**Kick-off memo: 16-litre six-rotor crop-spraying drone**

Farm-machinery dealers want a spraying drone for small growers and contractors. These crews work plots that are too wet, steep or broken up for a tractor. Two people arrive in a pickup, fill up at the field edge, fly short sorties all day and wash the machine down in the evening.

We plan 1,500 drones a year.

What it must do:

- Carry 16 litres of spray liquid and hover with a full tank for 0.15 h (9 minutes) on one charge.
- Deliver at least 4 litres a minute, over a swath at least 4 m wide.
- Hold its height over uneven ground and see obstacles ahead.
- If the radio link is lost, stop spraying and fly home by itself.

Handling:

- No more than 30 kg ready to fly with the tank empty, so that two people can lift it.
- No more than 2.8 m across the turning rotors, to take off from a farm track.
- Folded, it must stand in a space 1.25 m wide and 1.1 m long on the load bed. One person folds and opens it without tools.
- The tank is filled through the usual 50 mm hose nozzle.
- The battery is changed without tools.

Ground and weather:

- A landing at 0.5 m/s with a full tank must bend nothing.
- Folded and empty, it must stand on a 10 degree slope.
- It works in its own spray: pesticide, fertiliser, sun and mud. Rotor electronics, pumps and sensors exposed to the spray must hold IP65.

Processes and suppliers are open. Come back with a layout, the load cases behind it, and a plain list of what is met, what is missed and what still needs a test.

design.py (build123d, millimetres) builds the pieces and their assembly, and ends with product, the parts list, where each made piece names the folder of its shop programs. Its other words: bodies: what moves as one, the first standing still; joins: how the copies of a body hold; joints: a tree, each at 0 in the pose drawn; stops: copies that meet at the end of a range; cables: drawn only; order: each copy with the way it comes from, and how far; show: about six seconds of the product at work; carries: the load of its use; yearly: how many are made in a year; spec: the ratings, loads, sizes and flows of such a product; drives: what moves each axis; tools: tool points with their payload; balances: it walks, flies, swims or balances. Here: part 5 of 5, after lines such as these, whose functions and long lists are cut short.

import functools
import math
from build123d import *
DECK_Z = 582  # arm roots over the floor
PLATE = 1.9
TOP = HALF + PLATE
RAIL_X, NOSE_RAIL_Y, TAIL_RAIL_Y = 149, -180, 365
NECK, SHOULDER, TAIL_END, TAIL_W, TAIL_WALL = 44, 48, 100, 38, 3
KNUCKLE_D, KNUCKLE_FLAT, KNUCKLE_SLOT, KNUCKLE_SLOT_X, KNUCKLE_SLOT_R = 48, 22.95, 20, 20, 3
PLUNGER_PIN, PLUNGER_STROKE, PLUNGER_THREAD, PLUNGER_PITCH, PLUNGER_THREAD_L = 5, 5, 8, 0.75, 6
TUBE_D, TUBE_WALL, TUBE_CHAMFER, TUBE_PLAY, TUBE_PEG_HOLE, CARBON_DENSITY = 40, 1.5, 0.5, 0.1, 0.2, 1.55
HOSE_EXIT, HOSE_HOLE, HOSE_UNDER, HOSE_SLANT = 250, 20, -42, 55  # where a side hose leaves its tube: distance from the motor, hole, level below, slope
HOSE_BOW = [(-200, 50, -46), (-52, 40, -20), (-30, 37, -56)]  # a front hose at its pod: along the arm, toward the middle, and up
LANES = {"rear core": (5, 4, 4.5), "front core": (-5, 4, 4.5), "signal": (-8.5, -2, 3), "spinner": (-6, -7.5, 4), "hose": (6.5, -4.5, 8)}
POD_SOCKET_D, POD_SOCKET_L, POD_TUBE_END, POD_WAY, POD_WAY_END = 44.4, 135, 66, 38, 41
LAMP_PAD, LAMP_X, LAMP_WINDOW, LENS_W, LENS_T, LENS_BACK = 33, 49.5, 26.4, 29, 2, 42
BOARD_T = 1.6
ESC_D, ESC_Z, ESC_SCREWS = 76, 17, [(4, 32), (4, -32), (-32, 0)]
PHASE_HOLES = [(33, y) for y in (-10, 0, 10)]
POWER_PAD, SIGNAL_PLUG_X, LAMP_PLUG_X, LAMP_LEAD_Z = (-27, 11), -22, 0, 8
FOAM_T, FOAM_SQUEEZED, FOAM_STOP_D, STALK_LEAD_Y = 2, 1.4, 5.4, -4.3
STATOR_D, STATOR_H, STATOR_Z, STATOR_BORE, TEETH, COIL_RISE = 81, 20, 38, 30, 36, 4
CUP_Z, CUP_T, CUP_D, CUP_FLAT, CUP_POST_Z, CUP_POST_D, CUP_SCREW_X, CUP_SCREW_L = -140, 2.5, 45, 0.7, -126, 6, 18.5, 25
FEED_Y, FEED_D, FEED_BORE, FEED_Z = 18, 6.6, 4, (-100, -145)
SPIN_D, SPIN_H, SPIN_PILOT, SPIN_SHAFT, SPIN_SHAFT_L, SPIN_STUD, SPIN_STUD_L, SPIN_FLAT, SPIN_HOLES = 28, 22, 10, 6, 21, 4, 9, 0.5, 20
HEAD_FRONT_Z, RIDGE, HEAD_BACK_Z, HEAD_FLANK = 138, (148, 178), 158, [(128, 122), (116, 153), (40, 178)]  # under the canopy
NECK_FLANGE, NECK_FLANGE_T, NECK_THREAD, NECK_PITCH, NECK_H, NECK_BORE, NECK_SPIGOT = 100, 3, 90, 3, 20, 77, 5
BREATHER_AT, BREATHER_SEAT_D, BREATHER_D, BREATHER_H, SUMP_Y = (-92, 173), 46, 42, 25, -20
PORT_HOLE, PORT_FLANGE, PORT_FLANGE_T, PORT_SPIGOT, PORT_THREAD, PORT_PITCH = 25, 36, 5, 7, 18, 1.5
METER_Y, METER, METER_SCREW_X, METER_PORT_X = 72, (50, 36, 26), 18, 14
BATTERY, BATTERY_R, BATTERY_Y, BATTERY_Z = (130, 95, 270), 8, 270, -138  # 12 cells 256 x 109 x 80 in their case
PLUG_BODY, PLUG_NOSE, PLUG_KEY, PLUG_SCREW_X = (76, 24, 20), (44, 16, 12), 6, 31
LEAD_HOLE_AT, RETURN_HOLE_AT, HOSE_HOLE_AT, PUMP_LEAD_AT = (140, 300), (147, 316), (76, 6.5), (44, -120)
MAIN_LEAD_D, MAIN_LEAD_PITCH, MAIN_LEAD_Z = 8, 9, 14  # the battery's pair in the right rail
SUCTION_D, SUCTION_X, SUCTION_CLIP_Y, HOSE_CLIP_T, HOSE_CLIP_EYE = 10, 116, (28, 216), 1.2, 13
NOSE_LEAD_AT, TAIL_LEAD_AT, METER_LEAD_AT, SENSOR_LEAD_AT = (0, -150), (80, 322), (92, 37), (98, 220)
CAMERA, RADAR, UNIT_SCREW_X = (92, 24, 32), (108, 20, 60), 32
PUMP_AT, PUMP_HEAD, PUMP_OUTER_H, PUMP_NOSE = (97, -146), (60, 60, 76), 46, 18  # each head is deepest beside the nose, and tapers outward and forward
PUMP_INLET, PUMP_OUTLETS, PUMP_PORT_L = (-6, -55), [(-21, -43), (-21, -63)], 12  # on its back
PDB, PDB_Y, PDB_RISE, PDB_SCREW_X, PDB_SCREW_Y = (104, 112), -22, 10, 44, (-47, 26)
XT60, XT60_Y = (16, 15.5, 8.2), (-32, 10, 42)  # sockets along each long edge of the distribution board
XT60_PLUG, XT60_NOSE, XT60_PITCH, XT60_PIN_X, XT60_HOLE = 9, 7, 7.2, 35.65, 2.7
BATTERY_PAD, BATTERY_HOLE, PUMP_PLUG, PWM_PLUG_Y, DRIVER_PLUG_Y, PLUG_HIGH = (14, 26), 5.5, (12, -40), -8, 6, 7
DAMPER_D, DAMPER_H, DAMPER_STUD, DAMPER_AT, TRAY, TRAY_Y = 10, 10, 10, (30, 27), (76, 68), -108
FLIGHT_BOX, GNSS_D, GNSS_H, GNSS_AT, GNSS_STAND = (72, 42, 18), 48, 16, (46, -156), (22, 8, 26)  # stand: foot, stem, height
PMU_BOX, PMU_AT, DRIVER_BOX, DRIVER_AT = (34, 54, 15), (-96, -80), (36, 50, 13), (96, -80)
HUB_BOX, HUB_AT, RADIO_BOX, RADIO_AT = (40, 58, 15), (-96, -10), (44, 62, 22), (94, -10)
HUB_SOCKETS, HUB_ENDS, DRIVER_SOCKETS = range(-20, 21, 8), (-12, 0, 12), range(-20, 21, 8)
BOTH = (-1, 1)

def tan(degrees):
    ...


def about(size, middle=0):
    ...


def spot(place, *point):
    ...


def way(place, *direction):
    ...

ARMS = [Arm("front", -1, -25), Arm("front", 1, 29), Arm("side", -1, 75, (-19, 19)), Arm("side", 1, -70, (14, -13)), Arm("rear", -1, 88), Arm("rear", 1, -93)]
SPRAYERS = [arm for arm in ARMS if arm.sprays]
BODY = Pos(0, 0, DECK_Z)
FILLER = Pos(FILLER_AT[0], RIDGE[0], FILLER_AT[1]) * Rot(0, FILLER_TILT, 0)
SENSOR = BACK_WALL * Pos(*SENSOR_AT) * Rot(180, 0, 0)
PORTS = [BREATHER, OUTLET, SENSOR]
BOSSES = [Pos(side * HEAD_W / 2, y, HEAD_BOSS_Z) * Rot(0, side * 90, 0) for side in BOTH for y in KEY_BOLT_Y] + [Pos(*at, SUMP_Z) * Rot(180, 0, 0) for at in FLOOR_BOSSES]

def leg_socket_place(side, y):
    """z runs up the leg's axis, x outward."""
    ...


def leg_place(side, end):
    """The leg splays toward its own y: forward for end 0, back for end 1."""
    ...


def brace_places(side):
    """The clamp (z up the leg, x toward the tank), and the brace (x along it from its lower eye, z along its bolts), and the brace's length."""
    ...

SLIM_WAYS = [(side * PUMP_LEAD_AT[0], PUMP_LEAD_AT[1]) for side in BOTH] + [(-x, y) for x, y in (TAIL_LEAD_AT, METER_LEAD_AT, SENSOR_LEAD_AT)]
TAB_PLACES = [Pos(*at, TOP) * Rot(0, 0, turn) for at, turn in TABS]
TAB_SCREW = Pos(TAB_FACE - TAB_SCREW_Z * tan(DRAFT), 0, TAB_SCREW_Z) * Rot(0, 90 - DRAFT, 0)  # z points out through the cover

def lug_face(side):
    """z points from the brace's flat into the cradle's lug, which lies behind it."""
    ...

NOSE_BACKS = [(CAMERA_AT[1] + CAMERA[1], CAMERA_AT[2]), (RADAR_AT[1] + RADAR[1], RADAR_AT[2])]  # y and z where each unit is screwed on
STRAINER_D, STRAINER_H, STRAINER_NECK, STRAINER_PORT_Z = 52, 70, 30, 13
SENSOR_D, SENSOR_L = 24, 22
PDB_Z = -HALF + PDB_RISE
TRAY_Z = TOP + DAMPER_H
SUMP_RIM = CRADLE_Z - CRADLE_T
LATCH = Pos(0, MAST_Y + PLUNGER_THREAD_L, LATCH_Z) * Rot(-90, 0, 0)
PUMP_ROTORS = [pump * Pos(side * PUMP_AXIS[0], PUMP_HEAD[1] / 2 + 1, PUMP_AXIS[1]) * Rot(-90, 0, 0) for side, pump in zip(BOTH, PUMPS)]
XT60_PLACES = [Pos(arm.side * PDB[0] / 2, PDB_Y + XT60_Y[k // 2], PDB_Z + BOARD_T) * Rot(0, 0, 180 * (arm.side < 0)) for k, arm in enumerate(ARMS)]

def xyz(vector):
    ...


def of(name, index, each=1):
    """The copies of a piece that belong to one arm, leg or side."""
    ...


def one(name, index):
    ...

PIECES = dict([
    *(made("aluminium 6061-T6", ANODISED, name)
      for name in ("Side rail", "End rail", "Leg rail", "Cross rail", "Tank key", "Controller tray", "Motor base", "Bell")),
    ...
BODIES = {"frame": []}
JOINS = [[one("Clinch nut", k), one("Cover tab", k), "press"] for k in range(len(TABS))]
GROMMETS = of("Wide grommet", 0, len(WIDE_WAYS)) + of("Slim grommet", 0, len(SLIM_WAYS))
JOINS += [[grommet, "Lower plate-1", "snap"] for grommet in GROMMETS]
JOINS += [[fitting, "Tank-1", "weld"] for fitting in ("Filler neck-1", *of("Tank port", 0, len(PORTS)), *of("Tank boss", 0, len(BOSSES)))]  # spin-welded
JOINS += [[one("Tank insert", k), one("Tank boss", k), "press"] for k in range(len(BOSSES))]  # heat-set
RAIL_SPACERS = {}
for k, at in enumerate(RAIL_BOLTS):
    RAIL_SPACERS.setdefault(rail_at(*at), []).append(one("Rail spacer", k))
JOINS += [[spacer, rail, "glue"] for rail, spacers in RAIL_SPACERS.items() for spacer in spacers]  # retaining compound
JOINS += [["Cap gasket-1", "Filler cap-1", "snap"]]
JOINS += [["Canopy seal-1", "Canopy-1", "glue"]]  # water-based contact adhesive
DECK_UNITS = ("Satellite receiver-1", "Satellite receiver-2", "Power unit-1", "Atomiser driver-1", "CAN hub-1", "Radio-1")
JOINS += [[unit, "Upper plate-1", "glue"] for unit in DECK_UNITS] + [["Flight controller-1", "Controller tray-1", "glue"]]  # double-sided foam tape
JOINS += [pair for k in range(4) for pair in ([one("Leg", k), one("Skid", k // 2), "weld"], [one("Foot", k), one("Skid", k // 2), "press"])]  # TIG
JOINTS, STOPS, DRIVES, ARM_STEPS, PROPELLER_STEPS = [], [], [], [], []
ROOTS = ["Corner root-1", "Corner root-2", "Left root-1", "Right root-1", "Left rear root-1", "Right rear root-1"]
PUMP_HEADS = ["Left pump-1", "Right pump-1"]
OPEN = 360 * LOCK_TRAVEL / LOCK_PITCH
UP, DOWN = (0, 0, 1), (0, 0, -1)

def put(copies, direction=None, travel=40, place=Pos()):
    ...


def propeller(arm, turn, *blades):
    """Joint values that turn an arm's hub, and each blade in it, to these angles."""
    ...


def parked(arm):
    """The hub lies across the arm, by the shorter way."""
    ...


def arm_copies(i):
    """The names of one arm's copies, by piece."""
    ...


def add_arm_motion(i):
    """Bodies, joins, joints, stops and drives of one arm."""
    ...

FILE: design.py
def add_arm_steps(i):
    """Motor, atomiser, pod, arm and propeller are each built on the bench."""
    arm, copies = ARMS[i], arm_copies(i)
    out, back = (1, 0, 0), (-1, 0, 0)

    def step(pieces, direction=None, travel=40, which=slice(None), place=arm.pod):
        pieces = [pieces] if isinstance(pieces, str) else pieces
        return put([copy for piece in pieces for copy in copies.get(piece, [f"@{arm.name} {piece}"])[which]], direction, travel, place)

    def group(what, *steps):
        return {"group": f"{arm.name} {what}", "steps": list(steps)}

    first, second, bearing = slice(0, None, 2), slice(1, None, 2), ("Bearing outer", "Bearing inner")
    ARM_STEPS.extend([
        group("bell", step("Bell"), step("Motor shaft", UP, 70), step("Magnet ring", DOWN), step("Shim", DOWN, 50, second)),
        group("motor", step("Motor base"), step(bearing, DOWN, which=first), step(bearing, UP, which=second), step(("Stator core", "Stator winding"), UP),
              step("bell", UP, 60), step("Shim", DOWN, which=first), step("Circlip", DOWN)),
        group("sleeve", step("Lock sleeve"), step("Drag ring", out, 12)),
        group("lamp", step("Lens"), step("Lamp board", back))])
    if arm.sprays:
        ARM_STEPS.extend([
            group("spinner", step("Feed cup"), step("Feed plug", (0, 1, 0), 10, place=arm.stalk), step(("Spinner motor", "Spinner shaft"), UP, 50), step("Spinner screw", DOWN)),
            group("atomiser", step("Stalk"), step("spinner", DOWN, 60), step("Cup screw", DOWN, 60), step("Spray disc", DOWN), step("Disc nut", DOWN))])
    underneath = [step("atomiser", DOWN), step("Stalk bolt", out), step("Stalk nut", back, 15)] if arm.sprays else []
    fittings = [step("Arm bumper", out, 320), step("Exit grommet", DOWN, 15)] * (arm.station == "side")
    ARM_STEPS.extend([
        group("pod", step("Pod"), step("motor", UP), step("Motor screw", DOWN, 60), step("Heat pad", DOWN, 60), step("Speed controller", DOWN, 60),
              step("Controller screw", DOWN, 60), step("lamp", out), step("Pod gasket", DOWN), step("Pod cover", DOWN), step("Cover screw", DOWN), *underneath),
        group("arm", step("Knuckle"), step("sleeve", out, 100), step("Shroud", out, 60), step("Tube", out, 80),
              step("Shroud screw", UP, 40, first, arm.pin), step("Shroud screw", DOWN, 40, second, arm.pin), *fittings, step("Tube grommet", out),
              step("pod", out, 90), step("Peg screw", UP), step("Clamp screw", (0, -1, 0))),
        step("arm", out, 90), step("Hinge pin", UP, 40, first, arm.pin), step("Hinge pin", DOWN, 25, second, arm.pin),
        step(("Stow plunger", "Stow pin"), DOWN, 15, place=arm.pin)])
    PROPELLER_STEPS.extend([
        *(group(f"blade {k}", step("Blade", which=which), step("Blade bush", UP, 20, which)) for k, which in enumerate((first, second), 1)),
        group("propeller", step("Hub"), step("Blade washer", UP, which=first), step("blade 1", UP), step("blade 2", UP), step("Blade washer", UP, which=second),
              step("Hub cap", UP), step("Blade bolt", UP), step("Nut washer", DOWN), step("Blade nut", DOWN)),
        step("propeller", UP), step("Hub screw", UP, 50)])


for i in range(len(ARMS)):
    add_arm_motion(i)
    add_arm_steps(i)

for k, side in enumerate(("left", "right")):
    BODIES[f"{side} pump rotor"] = of("Pump rotor", k)
    JOINTS.append({"name": f"{side} pump", "type": "hinge", "on": "frame", "moves": f"{side} pump rotor", "at": xyz((BODY * PUMP_ROTORS[k]).position), "axis": [0, 1, 0]})
    DRIVES.append({"joint": f"{side} pump", "by": [PUMP_HEADS[k], one("Pump rotor", k)], "rated": 0.13, "peak": 0.3, "speed": 6 * 3000})
BODIES |= {"cap": ["Filler cap-1", "Cap gasket-1"], "latch": ["Battery latch-1"], "battery": ["Battery-1"]}
JOINTS += [{"name": "filler cap", "type": "screw", "on": "frame", "moves": "cap", "at": xyz(spot(BODY * FILLER, 0, 0, NECK_H - 5)), "axis": xyz(way(FILLER, UP)),
            "pitch": NECK_PITCH, "range": [0, 1800], "comes_out": True},
           {"name": "battery latch", "type": "slide", "on": "frame", "moves": "latch", "at": xyz((BODY * LATCH).position), "axis": [0, 1, 0],
            "range": [0, PLUNGER_STROKE], "holds_by": ["Latch plunger-1", "Battery latch-1"]},
           {"name": "battery", "type": "slide", "on": "frame", "moves": "battery", "at": [0, BATTERY_Y, DECK_Z], "axis": [0, 0, 1], "range": [0, 300],
            "comes_out": True, "after": {"battery latch": PLUNGER_STROKE}, "holds_by": "hand"}]
STOPS.append({"joint": "battery", "at": 0, "between": ["Battery-1", "Battery bay-1"]})

LEG_STEPS = []
for k, side in enumerate(BOTH):
    legs, place = of("Leg", k, 2), leg_socket_place(side, 0)
    LEG_STEPS += [{"group": f"gear {k + 1}", "steps": [
        put(one("Skid", k)), put(legs, UP, 30, place), put(of("Leg socket", k, 2), UP, 70, place),
        *(put(one(piece, 2 * k + end), (0, way_in, 0), 50, leg_place(side, end)) for end in (0, 1) for piece, way_in in (("Leg bolt", 1), ("Leg nut", -1))),
        put(one("Foot", 2 * k), (0, -1, 0), 80), put(one("Foot", 2 * k + 1), (0, 1, 0), 80)]}, put(f"@gear {k + 1}", (side, 0, 0), 80)]

BRACE_STEPS = []
for k, side in enumerate(BOTH):
    lower, upper = brace_places(side)[1] * Rot(90 + side * 90, 0, 0), lug_face(side)
    clamp = brace_places(side)[0]
    BRACE_STEPS += [put(one("Brace", k), (0, -1, 0)), put(one("Lug bolt", k), DOWN, 25, upper), put(one("Brace nut", 2 + k), UP, 9, upper),
                    put(one("Brace clamp", 2 * k), (0, 1, 0), 30, clamp), put(one("Brace clamp", 2 * k + 1), (0, -1, 0), 30, clamp),
                    put(one("Pinch bolt", k), (0, 1, 0), 30, clamp), put(one("Pinch nut", k), (0, -1, 0), 20, clamp),
                    put(one("Brace bolt", k), UP, 30, lower), put(one("Brace nut", k), DOWN, 20, lower)]

TAB_STEPS = [{"group": f"tab {k + 1}", "steps": [put(one("Cover tab", k)), put(one("Clinch nut", k), DOWN, 10, place * TAB_SCREW)]} for k, place in enumerate(TAB_PLACES)]
ROOT_STEPS, COWL_STEPS = [], []
for i, arm in enumerate(ARMS):
    bushes = [put(bush) | {"path": [xyz(way(arm.pin, 0, 0, z)), xyz(way(arm.hinge, 0, 50, 0))]} for bush, z in zip(of("Hinge bush", i, 2), (-10, 10))]
    dowels = [put(of("Root dowel", 2 * i + k, 2), side, 12) for k, side in enumerate((UP, DOWN))]
    ROOT_STEPS += [{"group": f"{arm.name} root", "steps": [put(ROOTS[i]), *bushes, *dowels]}, put(f"@{arm.name} root", UP), put(of("Root screw", 2 * i + 1, 4), DOWN, 12)]
    COWL_STEPS += [put(one("Root cowl", i), (1, 0, 0), 140, arm.hinge), put(of("Cowl screw", i, 2), (0, -1, 0), 20, arm.hinge)] * (arm.station == "front")

RAIL_STEPS = [step for rail, spacers in RAIL_SPACERS.items() for step in ({"group": rail.lower(), "steps": [put(rail), put(spacers, UP, 70)]}, put(f"@{rail.lower()}", UP))]
# each arm's plug has come in through its root, and is pushed home by a hand in the hatch
PLUG_STEPS = [put(one("Arm plug", i)) | {"path": [[arm.side * (XT60_NOSE + 1), 0, 0], [0, 0, 30], xyz((-arm.side * 30, PDB_Y - place.position.Y, 0)), [0, 0, 60]]}
              for i, (arm, place) in enumerate(zip(ARMS, XT60_PLACES))]
FITTING_STEPS = [put(one(piece, k), UP, 20, place) for k, place in enumerate(PORTS) for piece in ("Tank port", "Port seal")]
FITTING_STEPS += [put(one(piece, k), UP, 20, place) for k, place in enumerate(BOSSES) for piece in ("Tank boss", "Tank insert")]

ORDER = [
    # lower plate, with power board, pumps and battery bay
    put("Lower plate-1"), put(GROMMETS, UP, 10), put(of("Standoff", 0, 4), UP), put(of("Board screw", 0, 4), DOWN),
    {"group": "power board", "steps": [put("Distribution board-1"), put(of("Arm socket", 0, 6), UP)]}, put("@power board", UP), put(of("Board screw", 1, 4), UP),
    *(put([PUMP_HEADS[k], one("Pump rotor", k)], DOWN) for k in (0, 1)), put(of("Pump screw", 0, 4), UP),
    {"group": "bay", "steps": [put("Battery bay-1"), put("Battery connector-1", DOWN), put(of("Connector screw", 0, 2), UP)]},
    put("@bay", DOWN), put(of("Bay screw", 0, 4), DOWN), put(of("Bay nut", 0, 4), UP),
    put(of("Clip screw", 0, 4), UP), put(of("Hose clip", 0, 4), DOWN), put(of("Clip nut", 0, 4), DOWN),
    # roots, rails and upper plate
    *ROOT_STEPS, *RAIL_STEPS,
    {"group": "deck", "steps": [put("Upper plate-1"), put(of("Damper", 0, 4), UP), put(of("Damper nut", 0, 4), DOWN),
                                put("Battery guide-1", UP, 180), put(of("Guide screw", 0, 2), UP), put(of("Guide nut", 0, 2), DOWN)]},
    put("@deck", UP, 180), put([copy for i in range(6) for copy in of("Root screw", 2 * i, 4)], UP), put(of("Cross bolt", 0, 3), UP, 90), put(of("Cross nut", 0, 3), DOWN),
    *TAB_STEPS, put("@tab 1", UP),
    put(["Frame bolt-5", "Frame bolt-6", "Frame bolt-7"], UP, 90), put(["Frame nut-5", "Frame nut-6", "Frame nut-7"], DOWN),
    # sensors underneath
    put("Terrain radar-1", DOWN), put(of("Radar bolt", 0, 2), UP, 90),
    put("Nose housing-1", DOWN), put(["Frame bolt-8", "Frame bolt-9", "Frame bolt-10"], UP, 90),
    put(["Frame nut-8", "Frame nut-9", "Frame nut-10"]) | {"path": [[0, 0, -12], [0, 40, 0]]},
    put(["Camera-1", "Obstacle radar-1"], (0, -1, 0)), put(of("Nose screw", 0, 4), (0, 1, 0), 12),
    # the tank comes up through the frame, two keys slide under its head, and four brackets bolt it down
    {"group": "sump", "steps": [put("Sump cradle-1"), put("Flow meter-1", DOWN), put(of("Meter screw", 0, 2), UP)]},
    {"group": "tank", "steps": [put("Tank-1"), put("Filler neck-1", UP, 20, FILLER), *FITTING_STEPS, put("Breather-1", UP), put("Level sensor-1", UP, 20, SENSOR),
                                put("@sump", DOWN), put(of("Cradle screw", 0, 4), DOWN), put("Strainer-1", DOWN),
                                put("Sump cover-1", DOWN, 110), put(of("Sump screw", 0, 4), DOWN, 90)]},
    put("@tank", DOWN, 260),
    *(put(copies, (side, 0, 0), 60) for k, side in enumerate(BOTH) for copies in (of("Tank key", k), of("Tank bracket", k, 2))), put(of("Frame bolt", 0, 4), UP, 90),
    *(put(of("Bracket screw", k, 2), (side, 0, 0), 20) for k, side in enumerate(BOTH)),
    *(put(of("Frame nut", k, 2)) | {"path": [[0, 0, -12], [side * 50, 0, 0]]} for k, side in enumerate(BOTH)),
    # landing gear and avionics
    *(put(f"@tab {k}", UP) for k in (2, 3, 4, 5)), *LEG_STEPS, put(of("Socket bolt", 0, 8), UP, 90), *BRACE_STEPS,
    put("Controller tray-1", UP), put(of("Damper nut", 1, 4), UP), put(["Flight controller-1", *DECK_UNITS], UP),
    # arms, covers, propellers, battery and cap
    *COWL_STEPS, *ARM_STEPS, *PLUG_STEPS, {"group": "canopy", "steps": [put("Canopy-1"), put("Canopy seal-1", DOWN, 200)]}, put("@canopy", UP, 240),
    *(put(one("Hull screw", k), UP, 12, place * TAB_SCREW) for k, place in enumerate(TAB_PLACES)),
    *PROPELLER_STEPS, put("Latch nut-1", DOWN, 20, LATCH), put("Battery-1", UP, 300), put(["Latch plunger-1", "Battery latch-1"], UP, 20, LATCH),
    put("Filler screen-1", UP, 70, FILLER), {"group": "cap", "steps": [put("Filler cap-1"), put("Cap gasket-1", DOWN, 30, FILLER)]}, put("@cap", UP, 30, FILLER)]

# Rails:  43.2 V  battery (225 A, 400 A for 5 s) > connector (250 A, 400 A for 10 s) > two 6 AWG leads > distribution board (360 A for 5 s), and from there
#                 80 A fuse, XT60 and 12 AWG to each speed controller (58 A peak); 3 A fuse to each pump (1.2 A, 2.5 peak);
#                 10 A fuse to the atomiser driver (4 x 0.8 A, 4 x 1.6 peak); 5 A fuse to the power unit
#         12 V    power unit (10 A) > radio and camera (1 A); hub, and over its leads both radars, flow meter and level sensor (0.5 A); no motor hangs on it
#         5 V     power unit (3 A) > flight controller and satellite receivers; each speed controller makes its own 12 V and 3.3 V, and feeds its lamp
# Rotor:  speed controller in its pod > three phase wires; no encoder and no brake (sensorless). Its shunt holds it to 58 A and cuts a stalled rotor, and its
#         thermistor turns it down when hot. Throttle, current and temperature go over the arm's CAN lead; the flight controller adds the six currents up,
#         and lets the battery give over 225 A for 5 s at most
# Disc:   atomiser driver > three-core lead through hinge, tube and stalk
# Pump:   own driver > three-core lead from the distribution board (supply, ground, PWM)
# Course: a compass in each satellite receiver; either one is enough
# Link:   when the radio is lost, the charge is low or the tank is empty, pumps and discs stop and the rotors run on: the drone hovers for 3 s, flies home and
#         lands; with no satellite fix it lands where it is, by its terrain radar. The rotors disarm by themselves only on the ground
# Stop:   only the handset's guarded kill switch cuts the drives in flight; pulling the battery out of its anti-spark connector isolates them
RAIL_LANE, BOARD_TOP, SOCKET_Z = LEAD_HOLE_AT[0], PDB_Z + BOARD_T, TOP + HUB_BOX[2] / 2 - 1
METER_Z = SUMP_RIM - STRAINER_PORT_Z
FLIGHT_X, FLIGHT_Z = FLIGHT_BOX[0] / 2, TRAY_Z + PLATE + FLIGHT_BOX[2] / 2 - 1
RADIO_X, RADIO_Z = RADIO_AT[0] - RADIO_BOX[0] / 2, TOP + RADIO_BOX[2] / 2 - 1
PMU_X, DRIVER_X = PMU_AT[0] + PMU_BOX[0] / 2, DRIVER_AT[0] - DRIVER_BOX[0] / 2
HUB_FRONT, HUB_REAR = about(HUB_BOX[1], HUB_AT[1])
RED, BLACK, GREY, LIGHT_GREY = "red rubber", "black rubber", "#3c3d40 rubber", "#6a6c70 rubber"


def on(body, place, *points):
    return [(body, spot(place, *point)) for point in points]


def framed(side, *points):
    return on("frame", BODY, *[(side * x, y, z) for x, y, z in points])


def lead(size, finish, corners, bend=4):
    """A cable along straight runs, with a bend of so many diameters at each corner where there is room."""
    points = [point for _, point in corners]
    ways = [(b - a).normalized() for a, b in zip(points, points[1:])]
    wants = [0, *(bend * size * tan(a.get_angle(b) / 2) for a, b in zip(ways, ways[1:])), 0]
    fits = [min(1, 0.98 * (b - a).length / max(u + v, 0.01)) for a, b, u, v in zip(points, points[1:], wants, wants[1:])]
    through = [[corners[0][0], xyz(points[0]), xyz(ways[0])]]
    for k, (body, point) in enumerate(corners[1:-1], 1):
        back = wants[k] * min(fits[k - 1], fits[k])
        through += [[body, xyz(point - ways[k - 1] * back), xyz(ways[k - 1])]] * (back > 0.5) + [[body, xyz(point + ways[k] * back), xyz(ways[k])]]
    return {"d": size, "finish": finish, "through": through + [[corners[-1][0], xyz(points[-1]), xyz(ways[-1])]]}


def twin(size, across, corners):
    """A red and a black core side by side, which start apart in the direction across."""
    ways = [(b - a).normalized() for (_, a), (_, b) in zip(corners, corners[1:])]
    shifts = [Vector(across) * size / 2]
    for a, b in zip(ways, ways[1:] + ways[-1:]):
        shifts.append(shifts[-1] - a * shifts[-1].dot(a + b) / a.dot(a + b))
    return [lead(size, colour, [(body, point + shift * k) for (body, point), shift in zip(corners, shifts)], 5) for k, colour in ((1, RED), (-1, BLACK))]


def up_the_arm(arm, lane, reach=POD_TUBE_END - 6):
    """Into the root's tail, across the hinge's axis, and along the tube through its grommet."""
    y, z = arm.side * LANES[lane][0], LANES[lane][1]
    run_in = 16 if arm.station == "side" else 24 + LANES[lane][0]
    return (on("frame", arm.seat, (-TAIL_END - run_in, y, z)) * (lane != "hose") + on("frame", arm.pin, (-SHOULDER, y, z))
            + on(f"{arm.name} arm", arm.pin, (KNUCKLE_SLOT_X + 14, y, z), (arm.reach - reach, y, z)))


def down_the_rail(side, z, start=44):
    return framed(side, (RAIL_LANE, start, z), (RAIL_LANE, 278, z))


def pump_port(at, out):
    """The mouth of a port, and a point so far behind it."""
    return [(PUMP_AT[0] + at[0], PUMP_AT[1] + PUMP_HEAD[1] / 2 + PUMP_PORT_L + y, at[1] - TOP) for y in (0, out)]

def pod_leads(i):
    """Supply and CAN from the frame; phases and lamp inside the pod."""
    arm = ARMS[i]
    body, side, rear, board = f"{arm.name} arm", arm.side, arm.station == "rear", ESC_Z - BOARD_T
    plug_x, plug_y, plug_z = PDB[0] / 2 + XT60_PLUG, PDB_Y + XT60_Y[i // 2], BOARD_TOP + XT60[2] / 2
    for k, lane in ((1, "rear core"), (-1, "front core")):
        y, pad = plug_y + k * XT60_PITCH / 2, (POWER_PAD[0], side * k * POWER_PAD[1])
        start = framed(side, (plug_x, y, plug_z), (plug_x + (18 if i < 2 else 8), y, plug_z)) + down_the_rail(side, 3 * k - 12, 48 + 4 * k) * rear
        yield lead(LANES[lane][2], BLACK if k == side else RED, start + up_the_arm(arm, lane) + on(body, arm.pod, (*pad, -3), (*pad, board)))
    y = HUB_AT[1] + HUB_SOCKETS[i]
    drop = (side * (50 - 5 * (i // 2)), y)
    start = framed(1, (HUB_AT[0] + HUB_BOX[0] / 2, y, SOCKET_Z), (*drop, SOCKET_Z), (*drop, 2)) + down_the_rail(side, -22) * rear
    end = on(body, arm.pod, (-42, 0, -10), (SIGNAL_PLUG_X, 0, -10), (SIGNAL_PLUG_X, 0, board - PLUG_HIGH))
    yield lead(LANES["signal"][2], GREY, start + up_the_arm(arm, "signal") + end)
    yield from (lead(3, BLACK, on(body, arm.pod, (x, y, ESC_Z), (x, y, STATOR_Z - COIL_RISE - 1))) for x, y in PHASE_HOLES)
    yield lead(2, RED, on(body, arm.pod, (LAMP_PLUG_X, 0, board - PLUG_HIGH), (LAMP_PLUG_X, 0, -LAMP_LEAD_Z), (LENS_BACK - BOARD_T, 0, -LAMP_LEAD_Z)))


def atomiser_lines(i):
    """The spinner's lead, and the hose: the side ones run in the tube, the front ones hang free."""
    arm = ARMS[i]
    body, side = f"{arm.name} arm", arm.side
    y, drop, high = DRIVER_AT[1] + DRIVER_SOCKETS[2 + i], (side * (22 - 8 * (i // 2)), -55 + 6 * i), SOCKET_Z + 8 + 3 * i
    start = framed(1, (DRIVER_X, y, SOCKET_Z - 1), (64 + 2 * i, y, SOCKET_Z - 1), (56, drop[1] - 4, high), (*drop, high), (*drop, 9))
    end = on(body, arm.stalk, (0, STALK_LEAD_Y, -9), (0, STALK_LEAD_Y, CUP_Z + SPIN_H))
    yield lead(LANES["spinner"][2], GREY, start + up_the_arm(arm, "spinner") + end)
    if arm.station == "side":
        _, z, size = LANES["hose"]
        start = framed(side, *pump_port(PUMP_OUTLETS[0], HOSE_HOLE_AT[1] - pump_port(PUMP_OUTLETS[0], 0)[0][1]), (*HOSE_HOLE_AT, z))
        way_out = on(body, arm.pod, *((-HOSE_EXIT - (TUBE_D / 2 + level) / tan(HOSE_SLANT), 0, level) for level in (z, HOSE_UNDER)))
        nipple = on(body, arm.stalk, (0, FEED_Y, HOSE_UNDER), (0, FEED_Y, FEED_Z[0]))
        yield lead(size, BLACK, start + up_the_arm(arm, "hose", HOSE_EXIT + 90) + way_out + nipple, 3.02)
    else:  # forward behind the nose housing, out along the arm, and in a bow down the stalk's inner side
        start = framed(side, *pump_port(PUMP_OUTLETS[1], 30), (28, -74, -128), (40, -160, -128), (150, -215, -140))
        bow = on(body, arm.pod, *((x, -side * y, z) for x, y, z in HOSE_BOW)) + on(body, arm.stalk, (0, FEED_Y, FEED_Z[0] + 12), (0, FEED_Y, FEED_Z[0]))
        yield lead(7, LIGHT_GREY, start + bow, 3.3)


def battery_lead(pole):
    """Plus (1) and minus (-1) run side by side through the right rail, so that their fields cancel at the compasses."""
    hole, pad = LEAD_HOLE_AT if pole > 0 else RETURN_HOLE_AT, (pole * BATTERY_PAD[0], PDB_Y + BATTERY_PAD[1])
    y, low, z = BATTERY_Y - pole * MAIN_LEAD_PITCH / 2, BATTERY_Z - 12, MAIN_LEAD_Z - pole * MAIN_LEAD_PITCH / 2
    rise = [(PLUG_BODY[0] / 2, y, low), (80, y, low), (*hole, low), (*hole, z)] + [(RAIL_LANE, BATTERY_Y, z)] * (pole < 0)
    return lead(MAIN_LEAD_D, RED if pole > 0 else BLACK, framed(1, *rise, (RAIL_LANE, 36, z), (*pad, z), (*pad, BOARD_TOP)))


def side_lines(side):
    """A pump's suction hose and lead."""
    clipped = -TOP - HOSE_CLIP_T - SUCTION_D / 2
    yield lead(SUCTION_D, BLACK, framed(side, (METER_PORT_X, METER_Y + METER[1] / 2 + 9, METER_Z), (METER_PORT_X, 135, METER_Z), (SUCTION_X, 255, -150),
                                        (SUCTION_X, 255, clipped), (SUCTION_X, 8, clipped), *pump_port(PUMP_INLET, 44)[::-1]), 3.3)
    plug = (PUMP_PLUG[0], PDB_Y + PUMP_PLUG[1])
    yield lead(4, GREY, framed(side, (*plug, BOARD_TOP + PLUG_HIGH), (*plug, 8), (*PUMP_LEAD_AT, 8), (*PUMP_LEAD_AT, -52),
                               (PUMP_AT[0] - PUMP_HEAD[0] / 2, PUMP_AT[1] + 2, -52)))


def to_hub(k, z):
    """Up through the hatch into one of the hub's rear sockets."""
    x, y = HUB_AT[0] + HUB_ENDS[k], 43 - 4 * k
    return [(-51 - 4 * k, 18, z), (-51 - 4 * k, 19, SOCKET_Z + 2), (-58 - 4 * k, y, SOCKET_Z), (x, y, SOCKET_Z), (x, HUB_REAR, SOCKET_Z)]


def to_hub_front(k):
    return [(HUB_AT[0] + HUB_ENDS[k], y, SOCKET_Z) for y in (HUB_FRONT - 10, HUB_FRONT)]


def from_power_unit(y, out=14):
    return [(PMU_X + x, PMU_AT[1] + y, SOCKET_Z) for x in (0, out)]


def to_driver(k, out=14):
    return [(DRIVER_X - x, DRIVER_AT[1] + DRIVER_SOCKETS[k], SOCKET_Z - 1) for x in (out, 0)]


def to_radio(y, out=17):
    return [(RADIO_X - x, RADIO_AT[1] + y, RADIO_Z) for x in (out, 0)]


def from_flight_controller(side, y, out=12):
    return [(side * (FLIGHT_X + x), TRAY_Y + y, FLIGHT_Z) for x in (0, out)]


UNIT_PLUG, PWM_PLUG, DRIVER_PLUG = ((0, PDB_Y + y) for y in (PUMP_PLUG[1], PWM_PLUG_Y, DRIVER_PLUG_Y))
SUPPLY_PAIRS = {
    "power unit, 43.2 V": ((1, 0, 0), [(*UNIT_PLUG, BOARD_TOP + PLUG_HIGH), (*UNIT_PLUG, 2), (-40, -57, 26), (-44, -57, SOCKET_Z), *from_power_unit(16, 17)[::-1]]),
    "atomisers, 43.2 V": ((1, 0, 0), [(*DRIVER_PLUG, BOARD_TOP + 10), (*DRIVER_PLUG, 66), (50, -70, 66), *to_driver(1, 16)]),
    "radio and camera, 12 V": ((0, 1, 0), [*from_power_unit(-5), (-48, -84, 78), (40, RADIO_AT[1], 78), *to_radio(0)]),
    "flight controller, 5 V": ((0, 1, 0), [*from_power_unit(-16), *from_flight_controller(-1, 0, 14)[::-1]]),
    "hub and sensors, 12 V": ((1, 0, 0), [(PMU_AT[0], PMU_AT[1] + PMU_BOX[1] / 2, SOCKET_Z), (PMU_AT[0], HUB_FRONT, SOCKET_Z)])}
SIGNAL_LEADS = {
    "CAN": (3, [*from_flight_controller(-1, 12, 92), (-128, HUB_FRONT - 10, SOCKET_Z), *to_hub_front(0)]),
    "atomisers": (3, [*from_flight_controller(1, 0), *to_driver(0, 12)]),
    "radio": (3, [*from_flight_controller(1, 12, 10), (46, -76, 76), (62, -52, 70), *to_radio(-20, 12)]),
    "pumps": (3, [(0, TRAY_Y + FLIGHT_BOX[1] / 2, FLIGHT_Z), (0, -78, FLIGHT_Z), (0, -62, 60), (*PWM_PLUG, 60), (*PWM_PLUG, BOARD_TOP + PLUG_HIGH)]),
    **{f"receiver {k}": (3, [*from_flight_controller(k, -12, 24), *((k * (FLIGHT_X + 24), GNSS_AT[1] + 6, TOP + z) for z in (8, GNSS_STAND[2]))]) for k in BOTH},
    "camera": (4, [(0, *NOSE_BACKS[0]), (0, -178, NOSE_BACKS[0][1]), (1.8, NOSE_LEAD_AT[1], NOSE_BACKS[0][1]), (1.8, NOSE_LEAD_AT[1], 14), (57, -62, 14),
                   (57, RADIO_AT[1] - 10, 14), *to_radio(-10, 15)]),
    "obstacle radar": (3, [(0, *NOSE_BACKS[1]), (0, -190, NOSE_BACKS[1][1]), (-2, NOSE_LEAD_AT[1], -100), (-2, NOSE_LEAD_AT[1], 24), (-52, HUB_FRONT - 10, 20),
                           (-56, HUB_FRONT - 10, SOCKET_Z), *to_hub_front(2)]),
    "terrain radar": (3, [(-RADAR[0] / 2, TAIL_RAIL_Y, -TOP - 9), (-80, TAIL_RAIL_Y, -TOP - 9), (*SLIM_WAYS[2], -TOP - 14), (*SLIM_WAYS[2], 12), (-110, 290, 14),
                            (-RAIL_LANE, 286, 7), (-RAIL_LANE, 48, 7), *to_hub(0, 7)]),
    "level sensor": (3, [*(tuple(spot(SENSOR, 0, 0, PORT_FLANGE_T + SENSOR_L + z)) for z in (0, 20)), (*SLIM_WAYS[4], -110), (*SLIM_WAYS[4], 1), (-104, 280, 1),
                         (-RAIL_LANE, 280, 1), (-RAIL_LANE, 52, 1), *to_hub(1, 1)]),
    "flow meter": (3, [(-METER[0] / 2, METER_Y, METER_Z), (-48, METER_Y, METER_Z), (-127, 226, -150), (-127, 226, -46), (-127, 40, -46), (*SLIM_WAYS[3], -48),
                       (*SLIM_WAYS[3], -5), *to_hub(2, -5)])}
CABLES = [*(battery_lead(pole) for pole in BOTH),
          *(line for side in BOTH for line in side_lines(side)),
          *(line for i in range(len(ARMS)) for line in pod_leads(i)),
          *(line for i in range(len(SPRAYERS)) for line in atomiser_lines(i)),
          lead(12, BLACK, framed(1, (0, SUMP_Y + STRAINER_D / 2 + 10, METER_Z), (0, METER_Y - METER[1] / 2 - 9, METER_Z))),
          *(core for across, points in SUPPLY_PAIRS.values() for core in twin(2.4, across, framed(1, *points))),
          *(lead(size, GREY, framed(1, *points)) for size, points in SIGNAL_LEADS.values())]

PARKED, SPREAD = ({joint: value for arm in ARMS for joint, value in pose(arm).items()} for pose in (parked, lambda arm: propeller(arm, arm.turn, 0, 0)))
SHOW = [{"move": PARKED | {f"{arm.name} lock": OPEN for arm in ARMS}, "seconds": 0.7},
        *({"move": {f"{arm.name} fold": round(arm.fold, 1) for arm in arms}, "seconds": 0.7} for arms in (ARMS[4:], ARMS[:4])),
        {"move": {f"{arm.name} stow": PLUNGER_STROKE for arm in ARMS}, "seconds": 0.2},
        {"move": {f"{arm.name} stow": 0 for arm in ARMS}, "seconds": 0.2},
        *({"move": {f"{arm.name} fold": 0 for arm in arms}, "seconds": 0.7} for arms in (ARMS[:4], ARMS[4:])),
        {"move": SPREAD | {f"{arm.name} lock": 0 for arm in ARMS}, "seconds": 0.6},
        {"light": True, "seconds": 0.3},
        {"move": {f"{arm.name} rotor": 2160 if arm.ccw else -2160 for arm in ARMS}
                 | {f"{arm.name} disc": 3600 for arm in SPRAYERS} | {"left pump": 2160, "right pump": 2160}, "seconds": 3.2, "steady": True}]

product = {
    "name": "Six-rotor crop-spraying drone, 16 L", "yearly": 1500, "pieces": PIECES, "bodies": BODIES, "joins": JOINS, "joints": JOINTS, "stops": STOPS, "drives": DRIVES,
    "cables": CABLES, "order": ORDER, "show": SHOW, "balances": True,
    "tools": [{"on": "Tank-1", "at": [0, 45, DECK_Z - 125], "payload_kg": 16}],
    "carries": [{"on": ["Tank-1"], "newtons": 157}],
    "spec": {"grams": 23500,
             "volts": 43.2, "watts": 4900, "run_hours": 0.15,  # hovering with a full tank, to a fifth of the charge
             "ip": 65,  # of the pods and the bought units; the covers only shed spray, and the distribution board is lacquered
             "loads": [{"on": "Hub-3", "newtons": 140, "way": [0, 0, 1]}],  # one rotor's full thrust, on the longest arm
             "flows": [{"of": "water", "bar": 0.05, "in": [0, RIDGE[0], DECK_Z + 100], "out": [0, SUMP_Y + STRAINER_D / 2 + 6, DECK_Z + METER_Z], "bore": 8}]},
}
